**Kick-off: electric unmanned ground vehicle with a drone port**

Reconnaissance and supply units need an electric four-wheel-drive vehicle without a cab. It carries loads over rough ground, and launches small drones without exposing a crew. We plan 40 a year. It is a premium product: availability comes before cost, but tooling must suit the volume. Processes and suppliers are open.

**Transport**
- At most 4.8 m long and 2.2 m wide, nets included, and 1.9 m high with drones stowed.
- At most 1,900 kg with drone equipment and no other load.

**Driving**
- 750 kg on the load deck, role equipment included.
- 90 km/h on roads; short 60% climbs at full load.
- 50 km cross-country per charge; recharge within six hours from an 11 kW IEC 62196 type 2 supply.
- Turning circle up to 16 m; at least 240 mm under the loaded hull.
- Traction supply 355 V nominal, to suit our service equipment.

**Drone port**
- Stow two tail-sitter drones under cover: 1,240 mm span, 2.4 kg, gripped by a tail 76 × 64 mm.
- Lift either one out and hold it nose up for take-off.
- The handling equipment must also take other tools: 5 kg at an ISO 9409-1-50-4-M6 face, with 1.1 m of reach.
- The whole port must lift off with a forklift, tines up to 120 × 45 mm, leaving a clear deck.

**Observation and safety**
- Day and night view ahead and to both flanks, with distance measurement; obstacle sensing all round while the port is fitted.
- Stop by hand at either end or by radio. One fault must not defeat a stop, and the vehicle must then hold on a 60% slope without power.

**Environment**
Mud, stones, rain and strong sun. It must be recoverable by towing and must take camouflage nets.

**Design reasoning**

**What the brief asks in numbers**

Gross mass is 1,700 kg with the port, less its 150 kg, plus 750 kg: 2,300 kg, or 5.6 kN a wheel. A 60% slope pulls back with 2,300 × 9.81 × 0.514 = 11.6 kN. With 3% rolling drag that is 12.2 kN, or 4.9 kN m at a 400 mm wheel radius.

**1. A low hull between two driven ends**

The load sits in a well between the axles, on a deck at 622 mm. Each end is a welded steel frame, bolted to the hull, with its own motor, suspension and wheels. The rear end is largely the front one turned round, so most parts are made 80 or more times a year.

- One central motor would need about 455 N m and shafts through the bay that holds the electronics.
- Beam axles would put at least 35 kg of motor and differential on each axle, unsprung.

Both lose to a frame-mounted drive unit with double wishbones.

**2. One ratio for the road and the slope**

Each motor gives 250 N m peak and 120 N m rated. Helical stages of 19/61 and 21/73 give 11.16:1.

- Peak: 250 × 11.16 × 0.96 = 2,680 N m an axle, 5,360 N m in all, against 4,900.
- Rated torque holds only about 25%, so steeper climbs draw on the motors' peak torque and must be short.
- At 7,400 rpm the wheels turn at about 660 rpm, which is 100 km/h.

A locking differential can send a whole axle's peak to one wheel, so the half shafts are rated 3,000 N m. The gears are case-hardened 16MnCr5. Our shop doesn't grind teeth, so the flanks stay as hobbed, and each tooth is cut 0.15 mm thin, which gives 0.3 mm backlash a mesh. That costs some noise.

**3. Springs, wishbones and the frame joint**

The wheel travels 100 mm either way at a damper ratio of 0.60. An 18 mm wire spring gives 112 N/mm. Preloaded by 62 mm, it carries 4.2 kN at the wheel; 60 mm further, at the bump stop, it carries 8.2 kN. Full load lowers the vehicle 19 mm from nominal ride height.

The spring stands on the upper wishbone and bends its legs. In 40 × 30 mm solid bar that is about 60 MPa at the bump stop. A 4 mm wall tube would see about 85 MPa at a weld that every pothole loads. The lower legs don't carry the spring, and are tube.

Eight M12 bolts hold each end to the hull. Both wheels on their bump stops give 2 × 8.2 × 0.604 = 9.9 kN m. The worst bolt takes about 10 kN of that, against 45 kN preload.

**4. Steering in front only**

At full lock the wheels turn 34° and 30°, for a circle of about 14 m. Steering the rear too would add a second safety-critical actuator for a target already met. Fixed posts hold the rear toe links instead.

Turning both loaded wheels at standstill takes an estimated 920 N m. Over a 110 mm steering arm that is 8.4 kN, and about 8.9 kN at full lock. The rack gives 12 kN peak but 6 kN rated, so this can only be brief. It has two windings, two supplies and two data channels.

**5. Batteries low, in bays of their own**

Six 59 V modules in series give 354 V and 45 kWh. They lie three a side. Stacked in the centre bay, they would displace converter, charger and computer.

Each tray is 10 mm aluminium, and the modules stand 25 mm above it, so a stone can dent the tray before it reaches a cell. Seals and transits separate the bays, and burst vents lead gas outward.

**6. A deck that takes the load on beams**

The port stands on four feet over locating cones. At 750 kg each foot carries 1.84 kN and stands above a 50 × 50 × 4 mm cross member, which sees 19 MPa at rest; beside a weld it yields at about 65 MPa. Four 10 kN straps hold the port down. Its fork pockets are 275 mm wide and leave 54 mm above the service covers' screws.

**7. An arm instead of a drone lift**

A lift would raise a drone but couldn't carry other tools. A six-axis arm does both, with three joint sizes and 100:1 strain-wave gears.

- Full reach from the shoulder axis is 600 + 500 + √(137² + 110²) = 1,276 mm.
- Shoulder: 5 kg there is 63 N m. The arm's own weight adds an estimated 105 N m. The sum of 168 N m leaves little of the 178 rated.
- Elbow: about 65 N m, against 87.
- Wrists: about 16 N m with the drone level, against 31.
- Power-off brakes hold 320 N m at the shoulder and elbow, and 60 N m at the wrists, through the gears.

The drones stand nose down in two cradles, wings lengthwise. The 1,400 mm roof opening leaves about 50 mm at the tighter wing tip. A roller shutter closes it.

**8. Stopping without power**

Two stop channels each pass both buttons and the radio's remote stop. Each opens one main contactor. One also drops the brakes' release valve, and springs then close all four calipers. Steering stays alive.

**9. Skins that can grow in the sun**

The hoods are 5 mm ASA. Over 725 mm from the middle, 40 K makes them grow about 2.6 mm. Shoulder screws of 7 mm in 13 mm holes allow 3 mm. Whether the 0.4 mm left covers drilling and welding errors and greater heat has to be worked out; if not, holes and screw heads must grow. The camera stands on steel blocks that pass freely through the hood.

**How it is made at 40 a year**

- Hull, deck and port: 5052 sheet, laser-cut and folded, with sawn aluminium sections. No form tools are needed.
- End frames: S355 tube, sawn and welded in a fixture.
- Gear cases: sand-cast A356 with 7 mm walls and 2° draft, then bored.
- Knuckles: investment-cast 42CrMo4, quenched and tempered, with ground tapers.
- Arm: investment-cast A356 housings, drawn 6061 tubes, turned 7075 output flanges.
- Hoods and chins: thermoformed over one-sided tools.
- Cradles, joint caps and gripper cup: sintered PA12.
- Bought: motors, inverters, batteries, differentials, hubs, brakes, dampers, half shafts, rack, arm gears, sensors, wheels and drones.

**Cables and hoses**

- Screened single cores carry traction current; earth leads bond every high-voltage case.
- One coolant loop serves converter, charger, computer, inverters and motors.
- Brake hoses and sensor leads cross the suspension in free loops.
- The arm's bus runs through its hollow joints; the gripper's lead is strapped outside.

**Order of assembly**

1. Weld and coat the hull; fit transits, vents and nut plates.
2. Build each drive unit on the bench. Its three shafts go into one case half together, in mesh.
3. Complete each end frame and bolt it to the hull.
4. Fit electronics and battery trays; close the deck.
5. Fit bodywork, camera and wheels.
6. Lower the port on its cones, plug it in and strap it down.
7. Fit arm, gripper, drone and nets.

For service, the fuse covers open with the port on. The inner covers lie in its fork pockets. Battery trays drop from below.

**Check against the brief**

- Length: met, about 4,330 mm. Width: met, under 1,980 mm over the nets.
- Height: met, 1,648 mm at the camera's aerial, provided that arm and gripper fold under the shutter; that is to be tested.
- Mass: met on estimate, 1,700 kg; to be weighed.
- 750 kg load: met by calculation where it stands on the four feet's places; other footings are to be tested.
- 90 km/h: met by gearing. The inverters' feeds carry 2 × 150 A continuously, or 106 kW, which gives 4.2 kN at that speed before losses. Rolling drag takes 0.7 kN, and air 1.2 kN on a front of 1.98 × 1.65 m with a drag coefficient of 1.
- 60% climb: not shown yet. Given grip, the torque passes by 9%, but on estimated mass, drag and efficiency. If measurements don't bear these out, the gearing must go toward 12:1, which still allows 90 km/h. How long the motors can hold their peak is to be tested.
- 50 km range: to be tested; about 58 km if 90% of the 45 kWh is used at an estimated 0.7 kWh/km.
- Recharge: met, about 4.4 hours with an estimated 7% lost in charging.
- Turning circle: met, about 14 m.
- Clearance: 271 mm under the loaded hull, less what the load flattens the tyres. It is met if that is at most 31 mm; the tyre maker's figure is needed. One wheel-speed lead hangs to about 205 mm at the front left, even before loading, and can snag. It must cross along the upper wishbone, as at the other three wheels; a free way to it has to be worked out.
- 355 V supply: met, 354 V nominal.
- 5 kg, tool face and 1.1 m reach: met on estimated arm weights, with 168 × 1.1 / 1.276 = 145 N m at the shoulder against 178, but with little torque to spare at full stretch.
- Two drones: stowage met; the exchange is to be tested. In a straight lift the gripper's plate passes the roof edge with 4 mm to spare, but its wider cup would foul it by 1 mm, and the loose turns of its lead would rub on it. A propeller that stands across the wing reaches 115 mm from the drone's middle, 45 mm past the roof edge. The roof opening and its shutter must be 920 mm wide instead of 800, which gives 60 mm more a side.
- Forklift removal: met. Clear deck: missed in part. The cones and lashing eyes unscrew, but the service disconnect, 88 mm high, the key switch and the port's socket stay near the deck's ends. All three must move to the hull's sides above the sills, which stand out 99 mm, further than the disconnect; their cables and their shelter from stones have to be worked out.
- View ahead and to the flanks: met. The port blocks the camera's view to the rear.
- Obstacle sensing: four radars, all on the port; coverage to be tested.
- Stop by hand or radio: met, by a button on each hood and the remote stop.
- Stop after one fault: missed in part. If the channel that feeds the release valve sticks, the other still cuts traction, but the springs stay open and only the service brakes are left. A second release valve in the same circuit, dropped by the other channel, must let either channel close the springs; a stop with each channel stuck in turn is to be tested. Holding on 60% needs 1,160 N m a wheel from the parking springs; to be tested.
- Towing: the eyes meet it, at 35 kN against 22.6 kN gross weight; the frame behind them is to be tested. Without power, each caliper's towing screw must first release its spring. The wheels still turn the permanent-magnet motors, whose voltage limits the towing speed; that limit has to be worked out.
- Nets: met at rest, on hook-and-loop pads; the pads' hold at 90 km/h has to be worked out.
- Mud, stones, rain and sun: to be tested.
- Cost: not costed.

One more trade-off: camber has no adjustment and depends on the welding fixture, whose tolerance must be settled before release.

The model doesn't have the changes named above yet: it still shows the low-hanging wheel-speed lead, the 800 mm roof opening and shutter, and the service disconnect, key switch and port's socket near the deck's ends, and it lacks the second release valve.

design.py (build123d, millimetres) builds the pieces and their assembly, and ends with product, the parts list, where each made piece names the folder of its shop programs. Part 1 of 7:

FILE: design.py
"""Cabless electric 4x4 unmanned ground vehicle with a drone port.

x points to the vehicle's left, y to its rear, z up; the origin lies on the floor under the front axle.
The rear end is the front end turned half round about the middle of the hull.
"""

import functools
import itertools
import math
import random
from collections import defaultdict
from types import SimpleNamespace

from build123d import *


# ================================================================ Sizes

# Materials and finishes
SHEET_AL, BAR_AL, TUBE_AL, CAST_AL = "aluminium 5052-H32", "aluminium 6061-T6", "aluminium 6063-T6", "aluminium A356"
STEEL, GEAR_STEEL, SHAFT_STEEL = "structural steel S355", "case-hardening steel 16MnCr5", "alloy steel 42CrMo4"
BLACK, GREEN, OLIVE, PALE, SLATE, RED = "#16181d paint", "#566650 paint", "#4d4c40 paint", "#aab3c2 paint", "#2b2d36 paint", "#c8161d paint"

# Threads: pitch, clearance hole, and the hole of a self-clinching nut
PITCH = {3: 0.5, 4: 0.7, 5: 0.8, 6: 1.0, 8: 1.25, 10: 1.5, 12: 1.75, 14: 2.0, 16: 2.0, 20: 2.5, 24: 3.0}
CLEAR = {3: 3.4, 4: 4.5, 5: 5.5, 6: 6.6, 8: 9, 10: 11, 12: 13, 14: 15, 16: 17, 20: 21}
CLINCH_HOLE = 8.7  # for M6
BEARINGS = {6802: (15, 24, 5), 6804: (20, 32, 7), 6805: (25, 37, 7), 6206: (30, 62, 16), 6208: (40, 80, 18), 208: (40, 80, 18), 1010: (50, 80, 16)}  # bore, outside, width
ROLLER_BEARINGS, ROLLER_PRESS = (208, 1010), 0.03  # the ribs of each pair take the helical gears' thrust; their seats are n5
PRESS, HEAVY_PRESS, BEARING_PRESS = 0.04, 0.07, 0.01  # interference of a press fit up to 25 across, of a larger one, and of a k5 bearing seat
SLIP, TUBE_PLAY = 0.04, 0.1  # play of a bored pilot, and of a milled one or a socket for drawn tube
SLOT_PLAY, SLOT_ROOM = 0.03, 1  # the second dowel of a pair stands in a milled slot: its play across, and its room each way along

# Vehicle
WHEELBASE, TRACK = 3280, 1560
MIDDLE = WHEELBASE / 2
TYRE_D, TYRE_WIDTH = 800, 290
AXLE_Z = TYRE_D / 2

# Hull, about its middle
HULL_X, HULL_Y, HULL_LOW, HULL_TOP = 785, 1036, 305, 618
HULL_T, HULL_FLANGE, BULKHEAD_T, BELLY_T, TRAY_T = 4, 62, 10, 10, 5
BEAM_X = 288  # inner face of the two beams
BELLY_Z, CRUSH_GAP = HULL_LOW + 5, 25  # a rock may dent the belly or a tray this far before it meets anything
FLOOR_Y, FLOOR_Z = 950, BELLY_Z + BELLY_T + CRUSH_GAP + HULL_T
CROSS_SIZE, LASHING_BEAM = 50, (80, 50, 5)  # cross members lie under the module's feet, and lashing beams under the deck's eyes
LEDGE, LEDGE_PITCH = (60, 15), 120  # the bars that decks and trays are screwed to, along the bulkheads and the seam
DECK_Z = HULL_TOP + HULL_T
DECK_ROOM, DECK_SHIM = 1, (7, 13)  # each flange of the deck stands this far off the hull; bore and outside of the shim that fills the gap at each screw
DECK_X = HULL_X + DECK_ROOM + HULL_T
SILL_X, SILL_Y, SILL_TOP, SILL_T = 884, 800, 362, 3
SILL_SCREWS = [Vector(0, 220 * k, SILL_TOP + 23) for k in range(-3, 4)]
DECK_SCREW_YS, DECK_SCREW_Z = (110, 330, 550, 770), 590
FLANGE_SCREW_XS, FLANGE_SCREW_YS, TRAY_SCREW_YS = (BEAM_X + 30, HULL_X - 30), range(80, 841, 190), range(-900, 901, 180)  # in the flanges of beam and side
GASKET_T, GASKET_SET = 2, 1.6  # flat rubber as cut, and as squeezed
TRAY_SEAL, TRAY_GROOVE, TRAY_SEAL_INSET = (10, 3), (12, 2), 12  # width and height; the foam is squeezed by a third when the tray meets the hull
BATTERY, BATTERY_X, BATTERY_YS = (360, 620, 130), 536, (-640, 0, 640)
BATTERY_FEET, BATTERY_RAIL_W, BATTERY_Z = (140, 270), 30, HULL_LOW + CRUSH_GAP
LINER_SCREWS = [(840, 350), (840, 535)]
STUB_D, STUB_LENGTH, HOSE_D = 19, 30, 27  # coolant hose: its bore is the stub's size
EARTH_POINTS, VENT_PORT = [(-180, 470), (620, 520)], (450, 530)  # x and z in the bulkheads: earth screws of the centre bay and of a battery bay, and the pack's vents
BEAM_PORT_Y, BEAM_PORT_Z, PORT_D, COOLANT_PORT_D = 880, 480, 60, 80
CABLE_PORTS = {"Power transit": (-120, 540), "Coolant transit": (120, 540), "Signal transit": (0, 540)}  # x and z in the bulkheads
# Each transit's hole, its wall, and what passes it: across and up from its middle, and diameter
TRANSITS = {"Power transit": (PORT_D, BULKHEAD_T, [(-12, -8, 16), (12, -8, 16), (0, 14, 12)]),
            "Coolant transit": (COOLANT_PORT_D, BULKHEAD_T, [(0, -17, HOSE_D), (0, 17, HOSE_D), (28, 0, 5)]),
            "Signal transit": (PORT_D, BULKHEAD_T, [(0, 8, 20), (-16, -10, 5), (16, -10, 5), (0, -16, 5), (-18, 8, 6), (18, 8, 3)]),
            "Left bay transit": (PORT_D, HULL_T, [(0, -10, 20), (-16, 8, 5), (16, 8, 12), (0, 17, 8)]),
            "Right bay transit": (PORT_D, HULL_T, [(0, -10, 20), (16, 8, 5)]),
            "String transit": (PORT_D, HULL_T, [(0, -10, 20)])}
SPARE_BORES = {"front": ("Power transit", 2), "rear": ("Signal transit", 5)}  # the charge lead passes only at the rear and the aerial's lead only in front; plugs close these
DRAIN_Y, TRAY_DRAIN_Y, DRAIN_D = 985, 930, 20
DECK_PORT, DECK_PORT_D = (-430, 700), 50  # the rear half carries the service disconnect here, and the front half the module's socket
MASTER_SWITCH = Vector(-258, DECK_PORT[1], DECK_Z)  # in the rear half, beside the service disconnect; a plug closes the front half's hole
# The outer covers lie over the fuses and open with the module on; the inner ones, over buffer battery and computer, lie in its fork pockets
SERVICE_YS, SERVICE_OPENING, SERVICE_LAP = (260, 730), (400, 190), 28
PANEL_SCREW_XS, PANEL_SCREW_Y = (-680, -200, 200, 680), 885
# Units on the hull's floor: size, middle, description and mass
FLOOR_UNITS = {"Junction box": ((300, 300, 130), (0, -780), "high-voltage junction box 400 V, 400 A and 600 A for 30 s, with a fuse for each branch, battery controller, two contactors, precharge and insulation monitor", 11000),
               "Converter": ((380, 240, 90), (0, -490), "DC converter 400 V to 48 V 2 kW and 24 V 3 kW, each output fused, liquid cooled, stubs 19", 9000),
               "Buffer battery": ((330, 170, 200), (-15, -260), "buffer battery 24 V 50 Ah, LiFePO4, with fused outputs behind a main relay that an outside switch works, protection and thermistor", 13000),
               "Charger": ((400, 300, 110), (0, -5), "isolated on-board charger 11 kW, 400 V, with fuses, liquid cooled, stubs 19", 14000),
               "Computer": ((300, 180, 110), (40, 260), "autonomy computer 24 V 150 W, with two-aerial satellite and inertial navigation and Ethernet switch, liquid cooled, stubs 19", 6000),
               "Radio": ((240, 130, 70), (0, 565), "vehicle radio 24 V 30 W: data and video link 2.4 GHz with Ethernet, and remote-stop receiver 868 MHz with two safety contacts", 1800),
               "Relay box": ((160, 130, 70), (100, 730), "sealed relay and fuse box 24 V, with two 30 A relays, coils 160 ohm", 900)}
UNIT_FLANGE = (18, 5, 5)  # how far a unit's base stands out at its sides and at its ends, and its thickness
BONDED = ("Junction box", "Converter", "Charger")
COLD_PLATES, ELBOW_RISE = {"Converter": 170, "Charger": 170, "Computer": 130}, 30  # x of the two coolant elbows on these units, and their height
CONTROL_BOX, CONTROL_AT, CONTROL_BOARD, CONTROL_HOLES = (150, 110, 36), (-105, 730), (120, 82), (54, 35)
CONTROL_LID_SCREWS = (68, 48)

# End frame, about its axle: square tube
TUBE, TUBE_WALL, RAIL_WALL, SKID_WALL = 50, 4, 5, 6  # the thicker walls take the dampers' load, and the threads of trays and bumper
SLEEVE_D, SLEEVE_WALL, SLEEVE_HOLE = 17.2, 2, 17.5  # welded in and dressed flush wherever a bolt goes through a tube; all those bolts are M12
RAIL_X, LOWER_Z, UPPER_Z = 265, 325, 590
FRAME_END = MIDDLE - HULL_Y
ROOT_T = 12
ROOT_BOLTS = {"Inner": (RAIL_X, (385, 530)), "Outer": (RAIL_X + 52, (338, 580))}  # x, and the heights of each pair; a dowel stands midway between them
NUT_PLATE, ROOT_SLEEVE, ROOT_DOWEL = (35, 15, 18), (24, 20), (12, 30)  # width, thickness and ends of the plate that a pair screws into; diameter and length
ROOT_LOCATORS, PLATE_DOWEL = {1: "Inner", -1: "Outer"}, (12, 22)  # on each side one pair's dowel reaches into the root plate; the other's is short, and only holds its nut plate
RAIL_DRAIN_D = 6
LOWER_START, UPPER_START = -320, -328
LOWER_CROSS_YS, UPPER_CROSS_Y = (-295, -175, 285), -185
STRUT_YS, POST_YS, BRACE_YS = (-295, 400), (-245, 0, 400), (60, 330)
BUMPER_BEAM, NOSE_BEAM, HOOD_BEAM, TOWER_BEAM = 720, 900, 1400, 1000
NOSE_BEAM_Z = 893
TRAY_YS, TRAY_SIZE, TRAY_HOLE_XS = (-122, 510), (580, 164), (-180, -60, 60, 180)
INVERTER, RESOLVER_SOCKET = (410, 150, 110), (180, 89, 85)
INVERTER_STUB, RADIATOR_STUB = (140, INVERTER[1] / 2 + STUB_LENGTH, 40), (196, 12 + STUB_LENGTH, 180)  # the tips of their hose stubs
BUSH_LENGTH, CLEVIS_T, CLEVIS_PIN, PIVOT_BOLT = 56, 6, 40, 12
CLEVIS_GAP = BUSH_LENGTH + 0.6  # room for the coat and for sliding the bush in; the bolt draws the cheeks home
MAST_BLOCK, MAST_LIFT = 25, 1  # four blocks on the tower beam stand this far above the hood, and carry the camera
SHELF, SHELF_X, SHELF_Z = (120, 110, 4), -520, 1032  # for an aerial under the plastic hood

# Bumper
BUMPER_X, BUMPER_T, BUMPER_Y = 375, 4, -394
BUMPER_SECTION = [(-372, 636), (BUMPER_Y, 588), (BUMPER_Y, 450), (LOWER_START - BUMPER_T, 362), (LOWER_START - BUMPER_T, 300)]
BUMPER_BOLT_XS, TOW_X, TOW_Z = (-330, -110, 110, 330), 325, 522
TOW_GUSSET_T, TOW_GUSSET_GAP = 8, 40  # one lies above each eye's nut and one below it

# Suspension, on the left side
PIVOT_X, EYE_SPREAD = RAIL_X + TUBE / 2 + CLEVIS_PIN, 140
KNUCKLE_X = 760  # the face that the hub bolts to
# The kingpin leans 9 degrees inward and 4 to the rear, for 40 of trail; at full lock the inner wheel turns 34 degrees and the outer 30
LOWER_BALL, UPPER_BALL, STEER_BALL = (700, -20, 270), (657, 0, 545), (735, -120, 412)
SHAFT_Z, SHAFT_OUTER_X = 455, 680
RACK_Y, RACK_Z, RACK_TRAVEL, RACK_FOOT_X = -175, 465, 63, 170
TIE_X, RACK_END, RACK_TUBE = 350, 326, (54, 215)  # a tie rod's inner ball, the end of the rack's bar, and the diameter and end of its housing
TOE_WIDTH, TOE_HEAD, TOE_HEEL = 70, 45, (17, 30)  # a rear toe post: its width, its head's thickness, and its heel's reach past the bolt and height
BELLOWS_FOLDS, BELLOWS_WALL, BELLOWS_CUFF = 9, 1.5, 14
BALL_D, STUD_REACH, STUD_THREAD = 30, 38, 26
TAPER_D, TAPER, TAPER_DEPTH, TAPER_DRAW = 22, 1 / 10, 19, 2  # a ball stud's seat at its mouth; the stud ends short of its floor
BOSS_T, BOSS_LENGTH, BOSS_WIDTH, BALL_LIFT, BALL_SEAT_D = 30, 160, 104, 12, 40
EYE_D, EYE_WIDTH, EYE_FLAT, BUSH_D = 42, 50, 26, 28
LEG, LEG_WALL, LEG_Y, TIE_FLATS = (40, 30), 4, 26, 22
DAMPER_SEAT, DAMPER_TOP_X, DAMPER_STROKE = 137, 400, 60  # the wheel travels 100 either way
DAMPER_EYE_D, SLEEVE_OUTSIDE = 34, 18
SPRING_D, SPRING_WIRE, SPRING_COILS, SPRING_PRELOAD, SPRING_START = 124, 18, 8, 62, 50
SUPPORT_PLATE, SUPPORT_BOLT_Z, SUPPORT_FLANGE, SUPPORT_W = (90, 270, 10), 62, 10, 26  # carries the bearing beside each inner joint
HUB_PCD, HUB_PILOT, WHEEL_PCD, WHEEL_STUDS, HUB_FACE = 120, 92, 120, 5, 50
KNUCKLE_T, LUG_T, ARM_T, LUG_R, CALIPER_EAR = 20, 22, 30, 24, (100, 62)
DISC_D, DISC_FACES, DISC_HAT = 310, (8, 30), 7
RIM_D, BEAD_D, RIM_WIDTH, RIM_FACE, SPOKES, TREAD_PITCHES, LUG_REACH = 462, 436.6, 203, 126, 12, 36, 3.8

# Drive unit: z runs along the axle, x to the rear and y up
# The gears are helical. The shop has no grinder for teeth, so the flanks stay as hobbed and hardened, with more backlash
MODULE, FIRST_STAGE, FINAL_STAGE, BACKLASH = 3, (19, 61), (21, 73), 0.15
CENTRES = {FIRST_STAGE: 124, FINAL_STAGE: 144}  # these give helix angles of 14.6 and 11.7 degrees
MOTOR_ANGLE = 60
CASE_ROOM, CASE_WALL, CASE_FLOOR, CASE_DEPTH, CASE_FLANGE, CASE_DRAFT = 58, 7, 8, 84, (25, 14), 2
END_FLOAT = 0.3  # the far half's seats are this much deeper than their bearings are wide, so that the case never clamps a shaft between them
MOUNT_EARS = [(UPPER_CROSS_Y + TUBE / 2 + CLEVIS_PIN, UPPER_Z - SHAFT_Z), (LOWER_CROSS_YS[2], LOWER_Z + TUBE / 2 + CLEVIS_PIN - SHAFT_Z)]
OIL_PLUGS, BREATHER, PORT_DEPTH = [(30, -104), (70, -55)], (90, 105), 14  # drain, and filler at the oil's level: 0.9 litres of 75W-90
FIRST_FACE, FINAL_FACE, DIFF_FLANGE_Z = (25, 55), (-40, 20), -22  # the final flanks see 1,060 MPa at peak torque
DIFF_D, DIFF_PCD = 124, 152
MOTOR_D, MOTOR_FLANGE_D, MOTOR_PCD, COVER_PCD, ADAPTER_PCD = 246, 280, 264, 232, 104
MOTOR_START, MOTOR_END, STACK = 96, 218, (114, 194)
ROTOR_D, ROTOR_BORE, SEAL_LAND, WHEEL_BORE, RESOLVER_BORE = 150, 36, 38, 44, 20
ROTOR_PLAY, ROTOR_THREAD, ROTOR_NUT = 0.02, (35, 1.5), (52, 9)  # the rotor slides on by hand, and a bearing lock nut KM 7 draws it against its shoulder
MOTOR_STUBS = [(150, 140), (195, 196)]  # angle and z of the water jacket's inlet and outlet, well away from the terminal box

# Bodywork, on the left side of the front end
SKIN_T, SKIN_EDGE, SKIN_HOLE, HOOD_HOLE = 5, 12, 10, 13  # the holes are large, so that the skin can grow in the sun
HOOD_EDGE = 16  # the hood's tool has edges of two sheets' radius
HOOD_TOP, HOOD_RIM = 1075, 962
HOOD_CORNERS = [(490, -490, 1010), (830, -320, 1010), (918, -262, 1000), (918, 510, 1000), (470, -290, HOOD_TOP), (760, -275, HOOD_TOP), (760, 555, HOOD_TOP),
                (498, -498, 900), (838, -328, 900), (926, -268, 900), (926, 560, 900), (770, 630, 900)]
HOOD_PROW = 30  # the crease in the middle of the nose stands this far forward
HOOD_SCREW_XS = (-650, -200, 200, 650)
CHIN_Y, CHIN_RIM, CHIN_PLATE_T = -445, -285, 8
CHEEK_CORNERS = [(488, CHIN_Y, 952), (505, CHIN_Y, 865), (420, CHIN_Y, 818), (432, -410, 783), (900, CHIN_RIM, 960), (905, CHIN_RIM, 912), (440, -200, 768), (915, -200, 965), (915, -200, 902)]
CHIN_CORNERS = [(400, CHIN_Y, 900), (400, CHIN_Y, 806), (200, CHIN_Y, 695), (218, -410, 652), (430, -410, 784), (225, -200, 637), (438, -200, 770), (410, -200, 910)]
CHIN_SCREWS = [(-248, NOSE_BEAM_Z), (0, NOSE_BEAM_Z), (248, NOSE_BEAM_Z), (-50, 812), (50, 812)]
LIGHT, LIGHT_Z, LIGHT_START, LIGHT_SCREW, LIGHT_GASKET_T = (345, 42, 12), 985, 12, 140, 2
FENDER_X, FENDER_T, FENDER_LOW, LINER_X = 920, 3, 302, 763
ARCH = [(FRAME_END - FENDER_T, FENDER_LOW), (FRAME_END - FENDER_T, 598), (455, HOOD_RIM - 2)]
CREASE = [(515, HOOD_RIM - 2), (818, FENDER_LOW)]
BEVEL, BEVEL_ANGLE = 56, 35
PANEL_X, PANEL_TOP_Y, PANEL_FOOT_Y = 880, 568, 722
STOP_BUTTON = (690, 480)
INLET_X, INLET_HEIGHT, INLET_TILT = 190, 150, 20  # the charge inlet's mouth looks up, and leaves room over the hood for a plug's grip and cable

# Camera: its yoke looks along -y, from the pan axis
CAMERA_PAN, CAMERA_WAY = 36, 14  # its angle, and the holes that its cable takes on both axes
PEDESTAL, PEDESTAL_WALL, PEDESTAL_TOP, PEDESTAL_BOLT_X = 150, 4, 1256, 100
MAST_Z = HOOD_TOP + MAST_LIFT
YOKE_X, YOKE_DEPTH, YOKE_WALL, YOKE_BASE, TILT_HEIGHT = (-65, 40, 140), 100, 5, 78, 232
HEAD, HEAD_CORNER, HEAD_WALL, HEAD_FACE_T = (155, 230, 184), 16, 4, 10
SERVO_D, SERVO_LENGTH, SERVO_PCD, SERVO_OUT_D, SERVO_OUT_PCD, SERVO_REACH = 76, 55, 64, 44, 32, 11
HEAD_SCREWS = [(side * x, z) for side in (1, -1) for x, z in ((68, -83), (71, 0), (68, 83))]
COVER_SCREWS, CAP_SCREWS, YOKE_SEAM = [(-57, 39), (132, 10), (132, 70), (132, 130), (132, 190), (48, 150)], [(132, 236), (127, 271)], 222
WIPER, RAIL = (52, 16), (120, 90, 20)
LENS, LENS_D = (-2, -38), 62  # the thermal camera's window
WINDOWS = [(-42, 50, 36, 56), (14, 50, 58, 56)]  # range finder and day camera: x, z, width, height

# Module, about the hull's middle
MODULE_X, MODULE_Y, MODULE_TOP, MODULE_T = 510, 835, 1500, 3
MODULE_END = [(MODULE_Y, MODULE_TOP - 7), (MODULE_Y, 900), (535, 865), (535, DECK_Z)]
FORK_POCKET, MODULE_FLOOR_Z, MODULE_FLOOR_T = (118, 393, 685), 690, 5
HATCH_Y, HATCH_Z, HATCH_GAP, HATCH_FRAME_T = (118, 755), (925, 1375), 3, 6
LATCH_YS, LATCH_Z, HATCH_SCREW_Z = (-245, 0, 245), 1325, 948
SKIRT, ROOF_SCREW_YS, ROOF_SCREW_Z = 55, (-720, 0, 720), 1462
ROOF_OPENING, CORNER_POST = (800, 1400), 45  # the opening, through which the arm works
SHUTTER_BOX, SHUTTER_RAIL = 110, (30, 25)  # the shutter that closes it over the folded arm
SHUTTER_HOLE, SHUTTER_WASHER = 7, (5.3, 15, 1.2)  # wide holes in the roof take up the frame's error in length, and large washers cover them
MODULE_FOOT, CONE_D = (120, 8), 25  # four feet stand on the deck, each over a locating cone
MODULE_GLAND, MODULE_GLAND_D = (430, 780), 24  # where its lead leaves the front wall
SIDE_SOCKETS = [(0, 1372), (-45, 958), (45, 958)]
SENSOR, SENSOR_REACH, SENSOR_RISE = (120, 100, 78), 12, 44
SENSOR_X, SENSOR_Z, PLUG_X, PLUG_Z, TETHER = 405, 1468, 392, 1378, 70
VENT, VENT_SIZE, END_SOCKET_Z, END_SOCKET = (265, 1185), (140, 96), 1195, 52
STRAP_EYE, DECK_EYES, DECK_EYE_Y, STRAP_W = (795, 965), (545, 600), 820, 35
LASHING_PAD = (40, 90, 15)
COLUMN, COLUMN_WALL, COLUMN_PLATE, COLUMN_PORT = 100, 5, (200, 10), 110  # the arm's pedestal
CRADLES, CRADLE_HEIGHT, ARM_SUPPLY = [(330, 0), (-330, 0)], 165, ((260, 300, 140), (0, 295))
LOCK_X, LOCK_Z, LOCK_BOLT, LOCK_SCREW_Y = 62, 125, 8, 21  # the lock on a cradle's side

# Nets: rows of points that each one is draped through; the first point of a row lies on the hood
NETS = {"Hood net": [[(-540, -105, 1075), (-540, -200, 1115), (-540, -290, 1095), (-540, -385, 1046)], [(-280, -105, 1075), (-280, -200, 1125), (-280, -295, 1110), (-280, -395, 1046)],
                     [(10, -105, 1075), (10, -190, 1135), (10, -300, 1105), (30, -465, 1022)], [(190, -105, 1075), (170, -170, 1205), (170, -295, 1130), (170, -395, 1046)],
                     [(330, -105, 1075), (330, -190, 1150), (330, -290, 1100), (300, -370, 1054)]],
        "Near net": [[(400, -265, 1075), (640, -265, 1125), (790, -285, 1080), (935, -330, 985), (948, -300, 880), (948, -270, 795)], [(400, -120, 1075), (610, -120, 1160), (790, -130, 1090), (932, -150, 1005), (948, -140, 880), (948, -130, 740)],
                     [(420, 20, 1075), (600, 20, 1120), (780, 0, 1080), (932, -10, 1005), (948, -20, 870), (948, -30, 720)], [(480, 200, 1075), (620, 180, 1082), (765, 160, 1077), (926, 140, 1003), (948, 150, 900), (948, 145, 790)]],
        "Fender net": [[(590, 240, 1075), (640, 330, 1080), (738, 420, 1080), (738, 550, 1076)], [(670, 240, 1075), (705, 330, 1086), (762, 420, 1080), (760, 552, 1076)],
                       [(745, 240, 1075), (775, 330, 1078), (800, 420, 1062), (795, 555, 1064)]],
        "Far net": [[(-600, -265, 1075), (-690, -275, 1120), (-780, -275, 1075), (-922, -235, 1003), (-940, -205, 880), (-944, -175, 790)],
                    [(-600, -150, 1075), (-690, -160, 1160), (-785, -155, 1090), (-926, -140, 1003), (-942, -130, 880), (-946, -130, 745)],
                    [(-600, 0, 1075), (-690, -10, 1100), (-780, -20, 1078), (-928, -30, 1003), (-946, -45, 900), (-946, -70, 820)]],
        "Rear net": [[(380, 2900, 1075), (370, 2720, 1085), (370, 2655, 965), (420, 2590, 860), (480, 2545, 760)], [(500, 2920, 1075), (540, 2715, 1100), (590, 2590, 960), (700, 2400, 790), (800, 2205, 650)],
                     [(570, 2930, 1075), (690, 2715, 1100), (740, 2560, 950), (835, 2270, 660), (830, 2240, 405)], [(600, 2950, 1075), (775, 2718, 1100), (885, 2640, 965), (900, 2460, 700), (900, 2420, 500)],
                     [(610, 2990, 1075), (790, 2800, 1105), (935, 2745, 1000), (948, 2620, 800), (948, 2510, 600)], [(610, 3060, 1075), (790, 2960, 1105), (935, 2950, 1005), (950, 2900, 820), (950, 2860, 605)],
                     [(610, 3180, 1075), (790, 3150, 1110), (935, 3120, 1005), (950, 3080, 900), (950, 3020, 760)], [(610, 3380, 1075), (790, 3370, 1115), (935, 3290, 1020), (950, 3270, 970), (950, 3200, 920)]]}
NET_LEAF, NET_RISE, NET_T, NET_PAD = 42, 32, 3, (36, 2)

# Arm. A joint's axis is z, with the face of its output bearing at z = 0, the output toward -z and the neck toward +x
UPPER_ARM, FOREARM = 600, 500
ARM_Y, SHOULDER_Z = 1560, 1300
UPPER_TUBE_D, UPPER_TUBE_WALL, FOREARM_TUBE_D, ARM_TUBE_WALL = 80, 6, 60, 5
PLATE_T, POST_PCD, LEAD_ANGLE = 7, 43, 120
SHAFT_END_D, CABLE_TUBE_WALL = 14, 0.5
CLAMP_GAP = 0.1  # a clamping ring stands this far off its seat, so that it bears on the roller ring
SPIGOT_RELIEF = 0.3  # where an output flange has a shoulder to seat on, its spigot ends this far short of the socket's floor
JOINT_BOARD_D, JOINT_BOARD_BORE, BOARD_T = 68, 14, 1.6
CODE_WHEEL, CODE_TRACK_R, CODE_WHEEL_DROP = (24, 3), 11, 3.2  # the motor's encoder: diameter and thickness, its track, and how far it lies under the board
BOARD_NOTCHES = (0, 90, 240)  # the bus, the phases and the brake's lead pass its rim at these angles
PHASE_PINS = [Vector(-21, 14.5), Vector(-13.5, 25.5), Vector(16, 25.5)]  # on the board, each beside its half bridge
CAP_WALL, CAP_ROOM = 2.5, 22  # the room above the board
CAP_GASKET_T, CAP_GASKET_SET = 3, 2  # foam as cut, and as squeezed
NECK_ANGLES = [45 * (k + 0.5) for k in range(8)]
LEAD_D, BAND = 7, (14, 1.5)  # the gripper's lead, and the straps that hold it on the tubes
UPPER_BANDS, UPPER_BAND_ANGLE, FOREARM_BANDS = (170, 490), -32, (127, 385)  # from the shoulder's axis, and from the elbow's
DRONE_YAW = 247  # of the wing, from the x axis


class JointSize(SimpleNamespace):
    """One size of joint, and the heights that follow from its catalogue parts."""
    __hash__ = object.__hash__

    def __init__(self, **sizes):
        super().__init__(**sizes)
        self.cup_z = self.race_w + self.clamp_room  # the flexspline's boss on the output flange
        self.seat_z = self.cup_z + self.cup_length  # the circular spline's seat
        self.bearing_z = self.seat_z + self.hub_height + 1.5
        self.web_z = self.bearing_z + BEARINGS[self.bearing][2]
        self.stator_z = self.web_z + self.windings + 2
        self.plate_z = self.stator_z + self.stack + self.windings + 2
        self.brake_z = self.plate_z + PLATE_T
        self.board_z = self.brake_z + self.brake.t + self.brake.standoff[0]
        self.top_z = self.board_z + BOARD_T + CAP_ROOM + CAP_WALL
        self.length = self.neck_z + self.neck_d / 2 + 3
        self.face_z = -self.ring_t - 1  # where the next link ends
        self.neck_x = self.d / 2 + self.spigot + 2
        self.room_d = self.d - 8
        self.shaft_bore = self.tube_d + 1
        self.race_seat = self.race_outside - 2 * BEARING_PRESS
        self.ring_pcd = (self.d + self.race_outside) / 2
        self.plate_pcd = (self.room_d + self.stator_d) / 2
        self.lead_r = self.gap_d / 2 + 7.5
        self.offset = self.neck_z - self.face_z


class BrakeSize(SimpleNamespace):
    """One size of spring-applied brake, with the standoffs (height, male thread) that carry the board on it."""
    __hash__ = object.__hash__


SMALL_BRAKE = BrakeSize(name="Small", d=50, t=14, pcd=POST_PCD, nm=0.6, grams=160, standoff=(12, 20))
LARGE_BRAKE = BrakeSize(name="Large", d=71, t=19, pcd=65, nm=3.2, grams=400, standoff=(8, 6))
WRIST = JointSize(name="Wrist", d=82, neck_d=62, neck_bore=50, neck_z=72, spigot_d=50, spigot=14, screw=3, neck_screw=4, ring_t=7, seal=(50, 58, 4),
                  race_bore=40, race_outside=65, race_w=10, race_kn=10.6, clamp_t=2.5, clamp_screw=(3, 8), clamp_pcd=34, clamp_bore=27.4, clamp_room=5.8, bearing=6802, tube_d=8, core_d=2.5,
                  gear=17, torque=(31, 70), spline_d=60, spline_w=6.5, spline_pcd=54, gear_screw=3, pitch_d=43.2, cup_length=27.9, boss_d=27.2, boss_bore=11, boss_pcd=19, boss_holes=6, boss_screw=(5, 12), boss_t=4,
                  hub_d=18.8, hub_bore=13, hub_height=4.6, gear_grams=(75, 30, 40), stator_d=60, stack=10, windings=4.5, gap_d=43, rotor_bore=33, motor_nm=0.5, motor_grams=(98, 40, 54), brake=SMALL_BRAKE)
ELBOW = JointSize(name="Elbow", d=106, neck_d=92, neck_bore=UPPER_TUBE_D + TUBE_PLAY, neck_z=80, spigot_d=70, spigot=18, screw=3, neck_screw=5, ring_t=7, seal=(70, 80, 5),
                  race_bore=60, race_outside=90, race_w=13, race_kn=24.3, clamp_t=3, clamp_screw=(3, 10), clamp_pcd=52, clamp_bore=43, clamp_room=7, bearing=6804, tube_d=10, core_d=3.6,
                  gear=25, torque=(87, 204), spline_d=85, spline_w=10, spline_pcd=75, gear_screw=4, pitch_d=63.5, cup_length=31.8, boss_d=40, boss_bore=20, boss_pcd=30, boss_holes=8, boss_screw=(6, 16), boss_t=5,
                  hub_d=25.1, hub_bore=16, hub_height=5.2, gear_grams=(210, 84, 120), stator_d=85, stack=13, windings=5.5, gap_d=63, rotor_bore=51, motor_nm=1.4, motor_grams=(232, 100, 120), brake=LARGE_BRAKE)
SHOULDER = JointSize(name="Shoulder", d=140, neck_d=96, neck_bore=UPPER_TUBE_D + TUBE_PLAY, neck_z=92, spigot_d=80, spigot=18, screw=4, neck_screw=5, ring_t=8, seal=(90, 105, 6),
                     race_bore=80, race_outside=120, race_w=16, race_kn=42.1, clamp_t=4, clamp_screw=(4, 12), clamp_pcd=70, clamp_bore=58, clamp_room=8.7, bearing=6805, tube_d=10, core_d=3.6,
                     gear=32, torque=(178, 433), spline_d=110, spline_w=14, spline_pcd=100, gear_screw=5, pitch_d=81.3, cup_length=37.8, boss_d=52, boss_bore=26, boss_pcd=40, boss_holes=8, boss_screw=(8, 20), boss_t=6,
                     hub_d=31.4, hub_bore=20, hub_height=6.2, gear_grams=(445, 178, 260), stator_d=100, stack=16, windings=6, gap_d=75, rotor_bore=62, motor_nm=2.56, motor_grams=(373, 160, 189), brake=LARGE_BRAKE)
GEAR_RATIO, SPLINE_SCREWS, RING_SCREWS, CLAMP_SCREWS = 100, 16, 6, 6  # the screws of a gear set are class 12.9
ROOT_D, ROOT_Z, ROOT_LENGTH, ROOT_NECK_D, ROOT_NECK_X = 88, 50, 96, 72, 66  # the forearm's root: its barrel, and the neck on it
FOREARM_END, FOREARM_PIN_Z = 14, -15  # the collar between the forearm's tube and the first wrist, and the pin that clocks it
FOOT_D, FOOT_T, FOOT_PCD, FOOT_HEIGHT = 190, 12, 166, 36
ARM_FOOT_Z = SHOULDER_Z - SHOULDER.neck_z + SHOULDER.face_z - FOOT_HEIGHT
TOOL_FLANGE_T, TOOL_D, TOOL_PCD, TOOL_PILOT, TOOL_PIN, TOOL_PIN_ANGLE = 30, 63, 50, 31.5, 6, 45  # ISO 9409-1-50-4-M6

# Gripper and drone: z runs from the tool flange toward the drone's nose, and x along the wing
GRIP_PLATE_D, GRIP_PLATE_T, GRIP_PCD = 132, 8, 112
CUP_D, CUP_HEIGHT, CUP_WALL, CUP_DRAIN = 142, 166, 4, (14, 5)
SLIDE_HEIGHT, JAW_STROKE, JAW_W, JAW_T, JAW_TOP = 36, 12, 40, 8, 262
BODY_W, TAIL_Z = 112, 104
TAIL_H = 64  # the fuselage's depth where the jaws hold it
FUSELAGE = [(266, 102, 78), (340, 110, 92), (440, BODY_W, 96), (540, 108, 94), (590, 92, 82), (630, 60, 54), (654, 28, 26), (662, 6, 6)]  # z, width, depth
WING = [(20, 270, 492, 30), (256, 267, 478, 26), (398, 297, 458, 20), (553, 284, 428, 15), (600, 279, 386, 11), (618, 277, 340, 7)]  # along the span: trailing edge, leading edge, thickness
NOSE_BULGE = (565, 104, 92)  # the nose curves out between two of its sections, and a cradle follows it there: z, width, depth
CRADLE_FOOT = FUSELAGE[-1][0] + 8  # where a cradle's base lies, seen from the drone in it
POD_X, POD_Z, STRUT_X = 226, 486, 598

# Swivelling eye bolt M12
EYE_BOLT_D = 12  # thread, major diameter
EYE_BOLT_PITCH = 1.75  # thread pitch
EYE_BOLT_L = 18  # thread length below the collar
EYE_BOLT_COLLAR = 30  # collar diameter
EYE_BOLT_E = 10  # collar height
EYE_BOLT_OUTER = 54  # ring, outer diameter
EYE_BOLT_INNER = 30  # ring, inner diameter
EYE_BOLT_H = 54  # from the seat to the ring's top
EYE_RING = (EYE_BOLT_H - EYE_BOLT_OUTER / 2, (EYE_BOLT_OUTER + EYE_BOLT_INNER) / 4, (EYE_BOLT_OUTER - EYE_BOLT_INNER) / 4)  # height of its middle, its radius, and that of its bar

# Emergency stop button
EMERGENCY_STOP_D = 22  # threaded body in the hole
EMERGENCY_STOP_COLLAR = 29.5  # collar diameter
EMERGENCY_STOP_COLLAR_H = 11  # collar height
EMERGENCY_STOP_HEAD = 40  # mushroom head diameter
EMERGENCY_STOP_HEAD_H = 19  # head height
EMERGENCY_STOP_RISE = 39  # head's top above the panel, without a key
EMERGENCY_STOP_TRAVEL = 5  # travel to the latch
EMERGENCY_STOP_PANEL = 2  # panel thickness that it is drawn for
EMERGENCY_STOP_MAX_PANEL = 5  # thickest panel
EMERGENCY_STOP_NUT = 29  # fixing ring diameter
EMERGENCY_STOP_NUT_H = 6  # fixing ring height
EMERGENCY_STOP_DEEP = 47  # depth behind the panel's front, without solder tabs
EMERGENCY_STOP_BLOCK_W = 10  # width of one contact block
EMERGENCY_STOP_BLOCK_L = 38  # length of the contact blocks
EMERGENCY_STOP_BLOCKS = 2  # contact blocks side by side
EMERGENCY_STOP_SCREW = 5.5  # head of a terminal screw, turned from behind


# ================================================================ Features and catalogue entries

X, Y, Z = Vector(1, 0, 0), Vector(0, 1, 0), Vector(0, 0, 1)
CUT = Mode.SUBTRACT
SIDES = (1, -1)
_noted = {"threads": [], "profiles": [], "holes": []}


def piece(entry):
    """Marks a function as a piece's. Its shape is built once, and carries its entry, threads, turned outlines and holes."""
    def decorate(make):
        @functools.cache
        @functools.wraps(make)
        def build(*sizes):
            for notes in _noted.values():
                notes.clear()
            shape = make(*sizes)
            shape.entry = entry(*sizes) if callable(entry) else dict(entry)
            shape.threads, shape.profiles, shape.holes = map(list, _noted.values())
            return shape
        return build
    return decorate


def made(material, finish, **more):
    return dict(material=material, finish=finish, **more)


def bought(name, material, finish, grams, **more):
    return dict(bought=name, material=material, finish=finish, grams=grams, **more)


def polar(radius, angle, z=0):
    return Vector(radius * math.cos(math.radians(angle)), radius * math.sin(math.radians(angle)), z)


def circle_of(count, diameter, z=0, start=0):
    return [polar(diameter / 2, start + 360 * k / count, z) for k in range(count)]


def aim(at, z, x=None):
    """The place whose origin is at and whose z axis points along z."""
    return Plane(origin=at, x_dir=x, z_dir=z).location


def moved(place, point):
    return (place * Pos(point)).position


def seen_from(place, way):
    """A direction, in the coordinates of a place."""
    return moved(place.inverse(), way) - place.inverse().position


def outline(points):
    """A face through points; a third number rounds that corner."""
    face = Face(Wire.make_polygon([p[:2] for p in points]))
    for p in points:
        if len(p) > 2 and p[2]:
            face = face.fillet_2d(p[2], [face.vertices().sort_by_distance((p[0], p[1], 0))[0]])
    return face


def rounded(width, height, radius):
    return outline([(a * width / 2, b * height / 2, radius) for a, b in ((1, 1), (-1, 1), (-1, -1), (1, -1))])


def prism(plane, points, amount, mode=Mode.ADD, both=False):
    extrude(plane * outline(points), amount, dir=plane.z_dir, mode=mode, both=both)


def block(xs, ys, zs, mode=Mode.ADD, radius=0, along=Axis.Z):
    """A box between two values on each axis, with its edges along one axis (or all, for None) rounded."""
    low, high = zip(*map(sorted, (xs, ys, zs)))
    box = Solid.make_box(*(b - a for a, b in zip(low, high)), Plane(origin=low))
    add(box.fillet(radius, box.edges().filter_by(along) if along else box.edges()) if radius else box, mode=mode)


def rod(start, end, diameter, mode=Mode.ADD):
    way = Vector(end) - Vector(start)
    add(Solid.make_cylinder(diameter / 2, way.length, Plane(origin=start, z_dir=way)), mode=mode)


def chamfered(points):
    """An outline of (radius, z) corners, where a third number breaks that corner."""
    out = []
    for before, corner, after in zip(points[-1:] + points[:-1], points, points[1:] + points[:1]):
        here = Vector(*corner[:2])
        for other in (before, after) if len(corner) > 2 else (None,):
            p = here + (Vector(*other[:2]) - here).normalized() * corner[2] if other else here
            out.append((round(p.X, 4), round(p.Y, 4)))
    return out


def turned(points, place=Location(), mode=Mode.ADD):
    """Revolves an outline of (radius, z) about the z axis of place."""
    _noted["profiles"].append(chamfered(list(points)))
    add(place * Solid.revolve(Plane.XZ * outline(_noted["profiles"][-1]), 360, Axis.Z), mode=mode)


def lathe_shape(points):
    return Solid.revolve(Plane.XZ * outline(points), 360, Axis.Z)


def hexagon(flats, z0, z1, mode=Mode.ADD):
    """A hexagon about z with chamfered corners."""
    corner = flats / math.sqrt(3)
    edge = corner - flats / 2
    bar = Solid.extrude(Face(Wire.make_polygon(circle_of(6, 2 * corner, z0))), (0, 0, z1 - z0))
    add(bar & lathe_shape([(0, z0), (flats / 2 - 0.01, z0), (corner + 0.05, z0 + 0.6 * edge), (corner + 0.05, z1 - 0.6 * edge), (flats / 2 - 0.01, z1), (0, z1)]), mode=mode)


def cut_holes(points, way, section):
    tool = lathe_shape(section)
    ways = way if isinstance(way, list) else [way] * len(points)
    add([aim(p, w) * tool for p, w in zip(points, ways)], mode=CUT)
    return zip(map(Vector, points), map(Vector, ways))


def drilled(points, way, diameter, depth, countersink=0, ream=False):
    """Plain holes from points along way (one for all, or a list)."""
    mouth = [(countersink / 2, -2), (countersink / 2, 0), (diameter / 2, (countersink - diameter) / 2)] if countersink else [(diameter / 2, 0)]
    for p, w in cut_holes(points, way, [(0, mouth[0][1]), *mouth, (diameter / 2, depth), (0, depth)]):
        _noted["holes"].append(dict(at=p, way=w, d=diameter, depth=depth, through=True, countersink=countersink, tap=0, tap_depth=0, ream=ream))


def pin_holes(points, way, diameter, depth):
    """Reamed blind holes, which end in the drill's point."""
    for p, w in cut_holes(points, way, [(0, 0), (diameter / 2, 0), (diameter / 2, depth), (0, depth + 0.3 * diameter)]):
        _noted["holes"].append(dict(at=p, way=w, d=diameter, depth=depth, through=False, countersink=0, tap=0, tap_depth=0, ream=True))


def dowel_slot(at, way, toward, dowel):
    """The mouth of a slot that is cut along way, and points toward the pair's round hole."""
    r = (dowel + SLOT_PLAY) / 2
    ends = [Edge.make_three_point_arc((side * SLOT_ROOM, -side * r), (side * (SLOT_ROOM + r), 0), (side * SLOT_ROOM, side * r)) for side in SIDES]
    flanks = [Edge.make_line((side * SLOT_ROOM, side * r), (-side * SLOT_ROOM, side * r)) for side in SIDES]
    return aim(at, way, toward) * Face(Wire([ends[0], flanks[0], ends[1], flanks[1]]))


def tapped(points, way, size, depth, through=False, fine=None):
    """Tapped holes; a blind one is drilled two pitches deeper, and ends in the drill's point. fine: the pitch, if it is not the coarse one."""
    core, drill = (size - (fine or PITCH[size])) / 2, depth + 2 * PITCH[size]
    end = [(0, depth)] if through else [(core, depth), (core, drill), (0, drill + 0.6 * core)]
    for p, w in cut_holes(points, way, [(0, 0), (size / 2, 0), (size / 2, depth), *end]):
        note_thread(False, size, p, p + w * depth, fine)
        _noted["holes"].append(dict(at=p, way=w, d=2 * core, depth=depth if through else drill, through=through, countersink=0, tap=size, tap_depth=depth, fine=fine))


def note_thread(male, size, start, end, pitch=None):
    spot = lambda p: [round(v, 3) for v in Vector(p)]
    _noted["threads"].append({"male": male, "d": size, "pitch": pitch or PITCH[size], "from": spot(start), "to": spot(end)})


def stud(start, end, size):
    rod(start, end, size)
    note_thread(True, size, start, end)


def bent(points, thickness):
    """The section of a folded sheet: points run along one face, and the metal lies on their left. The inside radius is 1.25 thicknesses."""
    path, radius = [Vector(*p) for p in points], 1.25 * thickness
    ways = [(b - a).normalized() for a, b in zip(path, path[1:])]
    near, far = [], []
    for p, before, after in zip(path, ways[:1] + ways, ways + ways[-1:]):
        q, turn = p + Z.cross(before + after) * (thickness / (1 + before.dot(after))), before.cross(after).Z
        inner, outer = (radius, radius + thickness) if abs(turn) > 1e-6 else (0, 0)
        near.append((p.X, p.Y, outer if turn > 0 else inner))
        far.append((q.X, q.Y, inner if turn > 0 else outer))
    return near + far[::-1]


def faceted(corners, radius, inset=0):
    """The convex body round corners with its edges rounded, or the same body made smaller by inset all over."""
    points = [Vector(p) for p in corners]
    middle, facets = sum(points, Vector()) / len(points), []
    for a, b, c in itertools.combinations(points, 3):
        normal = (b - a).cross(c - a)
        if normal.length > 1:
            normal = normal.normalized() * math.copysign(1, normal.dot(a - middle))
            if all(normal.dot(p - a) < 0.01 for p in points) and all(normal.dot(f.z_dir) < 0.999999 for f in facets):
                facets.append(Plane(origin=a - normal * radius, z_dir=normal))
    core = Solid.make_box(6000, 6000, 6000, Plane(origin=middle - Vector(3000, 3000, 3000)))
    for facet in facets:
        core = core.split(facet, Keep.BOTTOM)
    return core.offset_3d(None, radius - inset, kind=Kind.ARC)


def both_sides(corners):
    return [(side * x, y, z) for x, y, z in corners for side in SIDES]


def corners_of(x, y, z=0):
    return [Vector(a * x, b * y, z) for a in SIDES for b in SIDES]


# ================================================================ Standard parts

SOCKET_HEAD = {3: (5.5, 2.5), 4: (7, 3), 5: (8.5, 4), 6: (10, 5), 8: (13, 6), 10: (16, 8), 12: (18, 10)}  # head, key
BUTTON_HEAD = {4: (7.6, 2.2, 2.5), 5: (9.5, 2.75, 3), 6: (10.5, 3.3, 4), 8: (14, 4.4, 5), 10: (17.5, 5.5, 6)}  # head, height, key
FLAT_HEAD_KEY = {3: 2, 4: 2.5, 5: 3, 6: 4, 8: 5}
FLAT_HEAD = 2.24  # diameters across
HEXAGON = {6: (10, 4, 5.2, 7), 8: (13, 5.3, 6.8, 9.2), 10: (16, 6.4, 8.4, 11.4), 12: (18, 7.5, 10.8, 14.4), 16: (24, 10, 14.8, 19.6)}  # flats, head, nut, with its insert


def shank(size, length):
    tip = min(0.12 * size, 0.6)
    return [(0, -length), (size / 2 - tip, -length), (size / 2, tip - length)]


def key_socket(key, top, depth):
    extrude(Face(Wire.make_polygon(circle_of(6, 2 * key / math.sqrt(3), top))), depth, dir=-Z, mode=CUT)


@piece(lambda size, length: dict(bought=f"ISO4762 M{size}x{length}", finish="blackened steel"))
def make_cap_screw(size, length):
    head, key = SOCKET_HEAD[size]
    with BuildPart() as screw:
        turned([*shank(size, length), (size / 2, 0), (head / 2, 0), (head / 2, size, size / 10), (0, size)])
        key_socket(key, size, 0.55 * size)
    return screw.part


@piece(lambda size, length: dict(bought=f"ISO7380 M{size}x{length}", finish="zinc steel"))
def make_button_screw(size, length):
    head, height, key = BUTTON_HEAD[size]
    with BuildPart() as screw:
        turned([*shank(size, length), (size / 2, 0), (head / 2, 0), (head / 2, 0.15 * height), (0.43 * head, 0.5 * height), (0.33 * head, 0.8 * height), (0.23 * head, height), (0, height)])
        key_socket(key, height, 0.6 * height)
    return screw.part


@piece(lambda size, length: dict(bought=f"ISO10642 M{size}x{length}", finish="blackened steel"))
def make_flat_screw(size, length):
    head = FLAT_HEAD * size
    with BuildPart() as screw:
        turned([*shank(size, length), (size / 2, (size - head) / 2), (head / 2, 0), (0, 0)])
        key_socket(FLAT_HEAD_KEY[size], 0, 0.45 * size)
    return screw.part


@piece(lambda size, length: dict(bought=f"ISO4017 M{size}x{length}", finish="zinc steel"))
def make_bolt(size, length):
    with BuildPart() as bolt:
        hexagon(HEXAGON[size][0], 0, HEXAGON[size][1])
        turned([*shank(size, length), (size / 2, 0), (0, 0)])
    return bolt.part

@piece(lambda size: dict(bought=f"ISO7040 M{size}", finish="zinc steel"))
def make_lock_nut(size):
    flats, _, nut, height = HEXAGON[size]
    with BuildPart() as locknut:
        hexagon(flats, 0, nut)
        turned([(0, nut), (0.47 * flats, nut), (0.47 * flats, height, 0.07 * flats), (0, height)])
        Hole(size / 2)
    return locknut.part


@piece(dict(bought="CLINCH M6", finish="zinc steel"))
def make_clinch_nut():
    with BuildPart() as nut:
        turned([(3, -0.9), (CLINCH_HOLE / 2, -0.9), (CLINCH_HOLE / 2, 0), (5.5, 0), (5.5, 4), (3, 4)])
    return nut.part


def bearing_name(number):
    kind = f"cylindrical roller bearing NJ {number}" if number in ROLLER_BEARINGS else f"ball bearing {number} 2RZ C3 with non-contact seals"
    return f"BEARING {number}" if number > 6800 else "{}, {} x {} x {}".format(kind, *BEARINGS[number])


@piece(lambda number, ring: dict(bought=bearing_name(number), material="bearing steel", finish="bright steel"))
def make_bearing(number, ring):
    bore, outside, width = BEARINGS[number]
    race = bore / 2 + 0.16 * (outside - bore)
    track = lambda play: [(race + play, 0.3 * width + play), (race - 2 + play, 0.3 * width + play), (race - 2 + play, 0.7 * width - play), (race + play, 0.7 * width - play)] * (number < 6800)
    with BuildPart() as bearing:  # in the drive unit the balls or rollers, which hold the outer ring, are drawn as a band in the inner ring's track
        if ring == "inner":
            turned([(bore / 2, 0), (race, 0), *track(0), (race, width), (bore / 2, width)])
        else:
            lip = outside / 2 - 0.16 * (outside - bore)  # the seals lie a little below the ring's faces
            turned([(race + 0.05, 0.3), (lip, 0.3), (lip, 0), (outside / 2, 0), (outside / 2, width), (lip, width), (lip, width - 0.3), (race + 0.05, width - 0.3), *track(0.05)[::-1]])
    return bearing.part


@piece(lambda bore, outside, width: dict(bought=f"radial lip seal DIN 3760, shaft {bore}, seat {outside}, {width} wide", material="rubber FKM", finish="black rubber"))
def make_shaft_seal(bore, outside, width):
    a, b = bore / 2, outside / 2
    with BuildPart() as seal:
        turned([(a + 0.5, 0), (b, 0), (b, width, 0.4), (b - 1.2, width), (b - 1.2, 1.2), (a + 1.6, 1.2), (a + 1.6, 0.8 * width), (a + 0.5, 0.8 * width), (a, 0.6 * width)])
    return seal.part


@piece(lambda hole, length: dict(bought=f"insulating cable bush, ribbed, for a {hole} hole, {length} long", material="PA6", finish="black plastic"))
def make_cable_bush(hole, length):
    bore, rib = hole / 2 - 0.8, hole / 2 + 0.1
    with BuildPart() as bush:  # its ribs are drawn as one face
        turned([(bore, 0, 0.3), (rib, 0, 0.3), (rib, length), (bore, length, 0.3)])
    return bush.part


# ================================================================ Assembly stages

PIECES, PLACES, BODIES, JOINS = {}, defaultdict(list), defaultdict(list, chassis=[]), []
JOINTS, LOOPS, COUPLES, STOPS, SPRINGS, DRIVES, CABLES = [], [], [], [], [], [], []
SCREW_NAMES = {"cap": "Cap screw", "button": "Button screw", "flat": "Flat screw", "bolt": "Bolt"}


class Stage:
    """The vehicle, or a group that is built aside. Places and ways are in its own coordinates."""

    def __init__(self, name, place=Location(), body="chassis"):
        self.name, self.place, self.body, self.steps = name, place, body, []

    def point(self, point):
        return [round(v, 3) for v in moved(self.place, point)]

    def way(self, way):
        return [round(v, 6) for v in moved(self.place, Vector(way).normalized()) - self.place.position]

    def step(self, names, way, travel, **how):
        if way is not None:
            how = {"path": [[v * Vector(w).length for v in self.way(w)] for w in way]} if isinstance(way, list) else {"from": self.way(way), "travel": travel}
        self.steps.append({"put": names, **how})

    def copy(self, name, place, body=None):
        PLACES[name].append(self.place * (place if isinstance(place, Location) else Pos(place)))
        copy = f"{name}-{len(PLACES[name])}"
        BODIES[body or self.body].append(copy)
        return copy

    def put(self, name, place=Location(), way=None, travel=150, body=None, **joins):
        """One copy. Each further word names a kind of join, and the copy or copies that it goes to."""
        copy = self.copy(name, place, body)
        self.step([copy], way, travel)
        for kind, others in joins.items():
            join(kind, copy, others)
        return copy

    def put_all(self, name, places, way, travel=150, body=None, **joins):
        copies = [self.copy(name, place, body) for place in places]
        self.step(copies, way, travel)
        for (kind, others), copy in itertools.product(joins.items(), copies):
            join(kind, copy, others)
        return copies

    def unit(self, parts, way=None, travel=150):
        """The parts (name, place, body) of one bought unit, which go in together."""
        copies = [self.copy(*part) for part in parts]
        self.step(copies, way, travel)
        return copies

    def bearing(self, number, place, way, inner, outer=None, travel=150):
        return self.unit([(f"Bearing {number} inner ring", place, inner), (f"Bearing {number} outer ring", place, outer)], way, travel)

    def screws(self, kind, size, length, points, way, body=None, via=None):
        """Screws whose heads bear at points, and come from way; via is the further way to them where that is not straight.
        Every thread without a lock nut gets medium thread locker."""
        path = [Vector(way).normalized() * (length + 2), *via] if via else way
        return self.put_all(f"{SCREW_NAMES[kind]} M{size}x{length}", [aim(p, way) for p in points], path, length + 2, body)

    def nuts(self, size, points, way, body=None, via=None):
        return self.put_all(f"Lock nut M{size}", [aim(p, way) for p in points], [way * (2 * size + 4), *via] if via else way, 2 * size + 4, body)

    def through_bolts(self, size, length, points, way, grip, kind="bolt", body=None, via=None, nut_via=None):
        bolts = self.screws(kind, size, length, points, way, body, via)
        self.nuts(size, [Vector(p) - way * grip for p in points], -way, body, nut_via)
        return bolts

    def group(self, name, place=Location(), body=None):
        return Stage(name, self.place * place, body or self.body)

    def mount(self, group, way=None, travel=400):
        self.steps.append({"group": group.name, "steps": group.steps})
        self.step(["@" + group.name], way, travel)

    def joint(self, name, kind, on, moves, at, axis, **more):
        JOINTS.append({"name": name, "type": kind, "on": on, "moves": moves, "at": self.point(at), "axis": self.way(axis), **more})

    def loop(self, first, second, at, axis, **more):
        LOOPS.append({"between": [first, second], "at": self.point(at), "axis": self.way(axis), **more})


POWER, SIGNAL, EARTH, HOSE = "#e0661c rubber", "black rubber", "#8fae2a rubber", "#30343c rubber"
BEND = 3.5


def cable(stage, d, finish, points, place=Location()):
    """A cable or hose through points; a point that lies on another body than the stage's is (body, point)."""
    stops = [p if isinstance(p, tuple) and isinstance(p[0], str) else (stage.body, p) for p in points]
    line = [moved(place, Vector(p)) for _, p in stops]
    ways = [b - a for a, b in zip(line[:1] + line, line[1:] + line[-1:])]
    CABLES.append({"d": d, "finish": finish, "through": [[body, stage.point(p), stage.way(way)] for (body, _), p, way in zip(stops, line, ways)]})


def laid(stage, d, finish, corners, place=Location()):
    """A cable, pipe or hose that is tied along straight runs, and bends round their corners at a radius of BEND diameters."""
    line = [moved(place, Vector(p)) for p in corners]
    legs = [b - a for a, b in zip(line, line[1:])]
    turns = [0, *(math.radians(a.get_angle(b)) for a, b in zip(legs, legs[1:])), 0]
    wanted = [BEND * d * math.tan(turn / 2) for turn in turns]
    room = [min(1, leg.length / (a + b + 0.01)) for leg, a, b in zip(legs, wanted, wanted[1:])]
    stops = [(line[0], legs[0])]
    for k in range(1, len(legs)):
        before, after, reach = legs[k - 1].normalized(), legs[k].normalized(), wanted[k] * min(room[k - 1:k + 1])
        middle = [(line[k] + (after - before).normalized() * reach * math.tan(turns[k] / 4), before + after)] if turns[k] > 0.7 else []
        stops += [(line[k] - before * reach, before), *middle, (line[k] + after * reach, after)]
    stops.append((line[-1], legs[-1]))
    stops = stops[:1] + [b for a, b in zip(stops, stops[1:]) if (b[0] - a[0]).length > 0.5]
    CABLES.append({"d": d, "finish": finish, "through": [[stage.body, stage.point(p), stage.way(way)] for p, way in stops]})


def join(kind, copy, others):
    JOINS.extend([copy, other, kind] for other in ([others] if isinstance(others, str) else others))


def placed(name, shape):
    """All copies of a piece, where the stages have put them."""
    entry = dict(shape.entry)
    if "bought" not in entry:
        entry.setdefault("folder", name.lower().replace(" ", "_"))
    if shape.threads:
        entry["threads"] = shape.threads
    PIECES[name] = entry
    return [place * shape for place in PLACES[name]]


@piece(bought("swivelling eye bolt M12, grade 10, lashing capacity 15 kN in any direction", "forged alloy steel", "blackened steel", 190))
def make_eye_bolt():
    wire = (EYE_BOLT_OUTER - EYE_BOLT_INNER) / 2
    middle = EYE_BOLT_H - EYE_BOLT_OUTER / 2
    with BuildPart() as bolt:  # its ring turns into the pull; drawn in one piece
        Cylinder(EYE_BOLT_D / 2, EYE_BOLT_L, align=(Align.CENTER, Align.CENTER, Align.MAX))
        chamfer(bolt.faces().sort_by(Axis.Z)[0].edges(), EYE_BOLT_PITCH * 0.6)
        # the collar rises as a cone into the ring
        Cylinder(EYE_BOLT_COLLAR / 2, 0.45 * EYE_BOLT_E, align=(Align.CENTER, Align.CENTER, Align.MIN))
        with Locations((0, 0, 0.45 * EYE_BOLT_E)):
            Cone(0.49 * EYE_BOLT_COLLAR, 0.28 * wire, 0.55 * EYE_BOLT_E, align=(Align.CENTER, Align.CENTER, Align.MIN))
        with Locations(Location((0, 0, middle), (90, 0, 0))):
            Torus(EYE_BOLT_OUTER / 2 - wire / 2, wire / 2)
        note_thread(True, EYE_BOLT_D, (0, 0, -EYE_BOLT_L), (0, 0, 0), EYE_BOLT_PITCH)
    return bolt.part


STOP = "emergency stop button 22 mm, 40 mm head, twist release, 2 NC"


@piece(bought(STOP, "pa6", "black plastic", 14))
def make_emergency_stop_body():
    with BuildPart() as body:
        Cylinder(EMERGENCY_STOP_COLLAR / 2, EMERGENCY_STOP_COLLAR_H, align=(Align.CENTER, Align.CENTER, Align.MIN))
        fillet(body.edges().group_by(Axis.Z)[-1], 1.2)
        Cylinder(EMERGENCY_STOP_D / 2, EMERGENCY_STOP_MAX_PANEL + EMERGENCY_STOP_NUT_H + 2, rotation=(180, 0, 0), align=(Align.CENTER, Align.CENTER, Align.MIN))
        with Locations((0, 0, EMERGENCY_STOP_COLLAR_H)):
            Cylinder(0.41 * EMERGENCY_STOP_D + 0.15, 2 * EMERGENCY_STOP_TRAVEL + 2, mode=Mode.SUBTRACT)  # the head's stem slides here
        note_thread(True, EMERGENCY_STOP_D, (0, 0, -13), (0, 0, -0.5), 1.5)
    return body.part


@piece(bought(STOP, "pa6", "red plastic", 14))
def make_emergency_stop_head():
    with BuildPart() as head:
        with Locations((0, 0, EMERGENCY_STOP_RISE - EMERGENCY_STOP_HEAD_H / 2)):
            Cylinder(EMERGENCY_STOP_HEAD / 2, EMERGENCY_STOP_HEAD_H)
        fillet(head.edges().group_by(Axis.Z)[-1], 0.5 * EMERGENCY_STOP_HEAD_H)
        fillet(head.edges().group_by(Axis.Z)[0], 1.5)
        with Locations((0, 0, EMERGENCY_STOP_COLLAR_H - 0.8)):
            Cylinder(0.41 * EMERGENCY_STOP_D, EMERGENCY_STOP_RISE - EMERGENCY_STOP_COLLAR_H - 2, align=(Align.CENTER, Align.CENTER, Align.MIN))
        with BuildSketch(Plane.XY.offset(EMERGENCY_STOP_RISE)):  # arrows that show the way to turn
            for a in (0, 120, 240):
                SlotArc(CenterArc((0, 0), 0.19 * EMERGENCY_STOP_HEAD, a, 60), 0.035 * EMERGENCY_STOP_HEAD)
                with Locations(Location((0.19 * EMERGENCY_STOP_HEAD * math.cos(math.radians(a)), 0.19 * EMERGENCY_STOP_HEAD * math.sin(math.radians(a)), 0), (0, 0, a + 30))):
                    RegularPolygon(0.07 * EMERGENCY_STOP_HEAD, 3)
        extrude(amount=-0.7, mode=Mode.SUBTRACT)
    return head.part
